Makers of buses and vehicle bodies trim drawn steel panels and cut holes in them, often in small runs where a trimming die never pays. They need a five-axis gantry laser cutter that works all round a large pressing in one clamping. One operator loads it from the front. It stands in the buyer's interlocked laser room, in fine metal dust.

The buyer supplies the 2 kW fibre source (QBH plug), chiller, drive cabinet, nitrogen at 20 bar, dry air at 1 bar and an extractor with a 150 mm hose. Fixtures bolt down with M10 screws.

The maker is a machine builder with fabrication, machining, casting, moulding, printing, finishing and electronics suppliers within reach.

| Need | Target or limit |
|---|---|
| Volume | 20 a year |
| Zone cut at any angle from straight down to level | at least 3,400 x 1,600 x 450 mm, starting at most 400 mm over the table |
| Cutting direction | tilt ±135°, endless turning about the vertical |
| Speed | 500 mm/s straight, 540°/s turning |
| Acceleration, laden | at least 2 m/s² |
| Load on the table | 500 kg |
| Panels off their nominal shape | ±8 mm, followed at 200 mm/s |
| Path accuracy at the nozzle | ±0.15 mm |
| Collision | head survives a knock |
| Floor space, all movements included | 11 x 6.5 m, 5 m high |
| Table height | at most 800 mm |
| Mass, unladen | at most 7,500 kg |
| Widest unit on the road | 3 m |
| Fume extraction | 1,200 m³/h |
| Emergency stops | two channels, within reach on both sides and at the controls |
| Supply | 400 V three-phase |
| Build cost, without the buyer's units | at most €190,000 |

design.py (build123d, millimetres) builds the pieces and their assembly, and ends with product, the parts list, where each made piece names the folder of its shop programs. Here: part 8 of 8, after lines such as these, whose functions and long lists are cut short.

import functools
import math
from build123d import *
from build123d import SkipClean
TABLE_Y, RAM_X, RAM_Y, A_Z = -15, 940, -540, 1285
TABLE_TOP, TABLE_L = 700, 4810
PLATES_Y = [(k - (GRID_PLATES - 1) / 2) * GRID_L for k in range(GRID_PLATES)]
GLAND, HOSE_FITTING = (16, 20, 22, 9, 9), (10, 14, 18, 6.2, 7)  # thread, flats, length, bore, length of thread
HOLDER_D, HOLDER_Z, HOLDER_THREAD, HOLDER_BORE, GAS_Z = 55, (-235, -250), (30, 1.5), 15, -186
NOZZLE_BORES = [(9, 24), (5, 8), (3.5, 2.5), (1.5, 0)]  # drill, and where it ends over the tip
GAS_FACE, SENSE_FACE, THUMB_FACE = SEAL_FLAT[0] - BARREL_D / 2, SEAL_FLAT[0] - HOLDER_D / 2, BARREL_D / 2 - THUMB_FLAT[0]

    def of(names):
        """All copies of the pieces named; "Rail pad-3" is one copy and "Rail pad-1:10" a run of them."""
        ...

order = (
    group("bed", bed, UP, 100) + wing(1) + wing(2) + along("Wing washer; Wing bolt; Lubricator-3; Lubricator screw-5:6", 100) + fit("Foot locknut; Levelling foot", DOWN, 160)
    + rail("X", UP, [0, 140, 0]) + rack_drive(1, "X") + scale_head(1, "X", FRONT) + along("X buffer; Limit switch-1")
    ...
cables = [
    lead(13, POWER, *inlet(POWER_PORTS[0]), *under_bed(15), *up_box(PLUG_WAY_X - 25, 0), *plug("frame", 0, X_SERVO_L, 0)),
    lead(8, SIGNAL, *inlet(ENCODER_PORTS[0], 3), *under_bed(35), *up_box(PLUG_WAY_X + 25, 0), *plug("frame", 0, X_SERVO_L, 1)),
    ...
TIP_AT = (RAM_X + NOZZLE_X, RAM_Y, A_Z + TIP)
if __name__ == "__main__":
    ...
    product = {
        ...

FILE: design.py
        "drives": [
            {"joint": "X", "by": ["X servo-1", "X servo rotor-1"], "rated": 5400, "peak": 12000, "speed": 500, "brake": True},
            {"joint": "Y", "by": ["Y servo-1", "Y servo rotor-1"], "rated": 2800, "peak": 7000, "speed": 500, "brake": True},
            {"joint": "Z", "by": ["Z servo-1", "Z servo rotor-1"], "rated": 2000, "peak": 5000, "speed": 500, "brake": True},
            {"joint": "C", "by": ["C stator-1", "C rotor-1"], "rated": 50, "peak": 120, "speed": 540},
            {"joint": "A", "by": ["A stator-1", "A rotor-1"], "rated": 25, "peak": 60, "speed": 540, "brake": True},
            {"joint": "W", "by": ["W servo-1", "W ball screw-1"], "rated": 100, "peak": 300, "speed": 250, "brake": True},
        ],
        "tools": [{"on": "Nozzle-1", "at": list(TIP_AT), "payload_kg": 0}, {"on": "Grid plate-2", "at": [0, TABLE_Y + PLATES_Y[1], TABLE_TOP], "payload_kg": 500}],
        "slings": [[copy, "frame", "table"] for copy in of("X front bellows; X rear bellows")] + [[copy, "frame", "saddle"] for copy in of("Y left bellows; Y right bellows")],
        "cables": cables,
        "order": order,
        "show": [
            {"move": {"Z": 180, "W": 8}, "seconds": 0.7},
            {"move": {"X": 1150, "Y": -900, "C": 90, "A": 30}, "seconds": 1.6},
            {"move": {"Z": -30, "W": 0}, "seconds": 0.6},
            {"move": {"X": 500, "Y": -1450, "C": 180, "A": -35, "Z": 20}, "seconds": 1.2},
            {"move": {"Z": 450, "X": -1200, "C": 360, "A": 110, "Y": -600}, "seconds": 1.6},
            {"move": {"X": 0, "Y": 0, "A": 0}, "seconds": 1.4},
            {"move": {"Z": 0}, "seconds": 0.8},
        ],
        "carries": [{"on": of("Grid plate-2:3"), "newtons": 4900}],
        "tolerances": {"together": [["Column head", "Beam pad"]]},  # their dowel holes are drilled and reamed through both from below, once the beam is squared
        "spec": {"grams": 6500000, "volts": 400,  # the mass is an estimate
                 "flows": [{"of": "nitrogen", "bar": 20, "in": [TIP_AT[0] + GAS_FACE - HOSE_FITTING[2] + 2, RAM_Y, A_Z + GAS_Z], "out": [*TIP_AT[:2], TIP_AT[2] + 1], "bore": NOZZLE_BORES[-1][0]}]},
    }
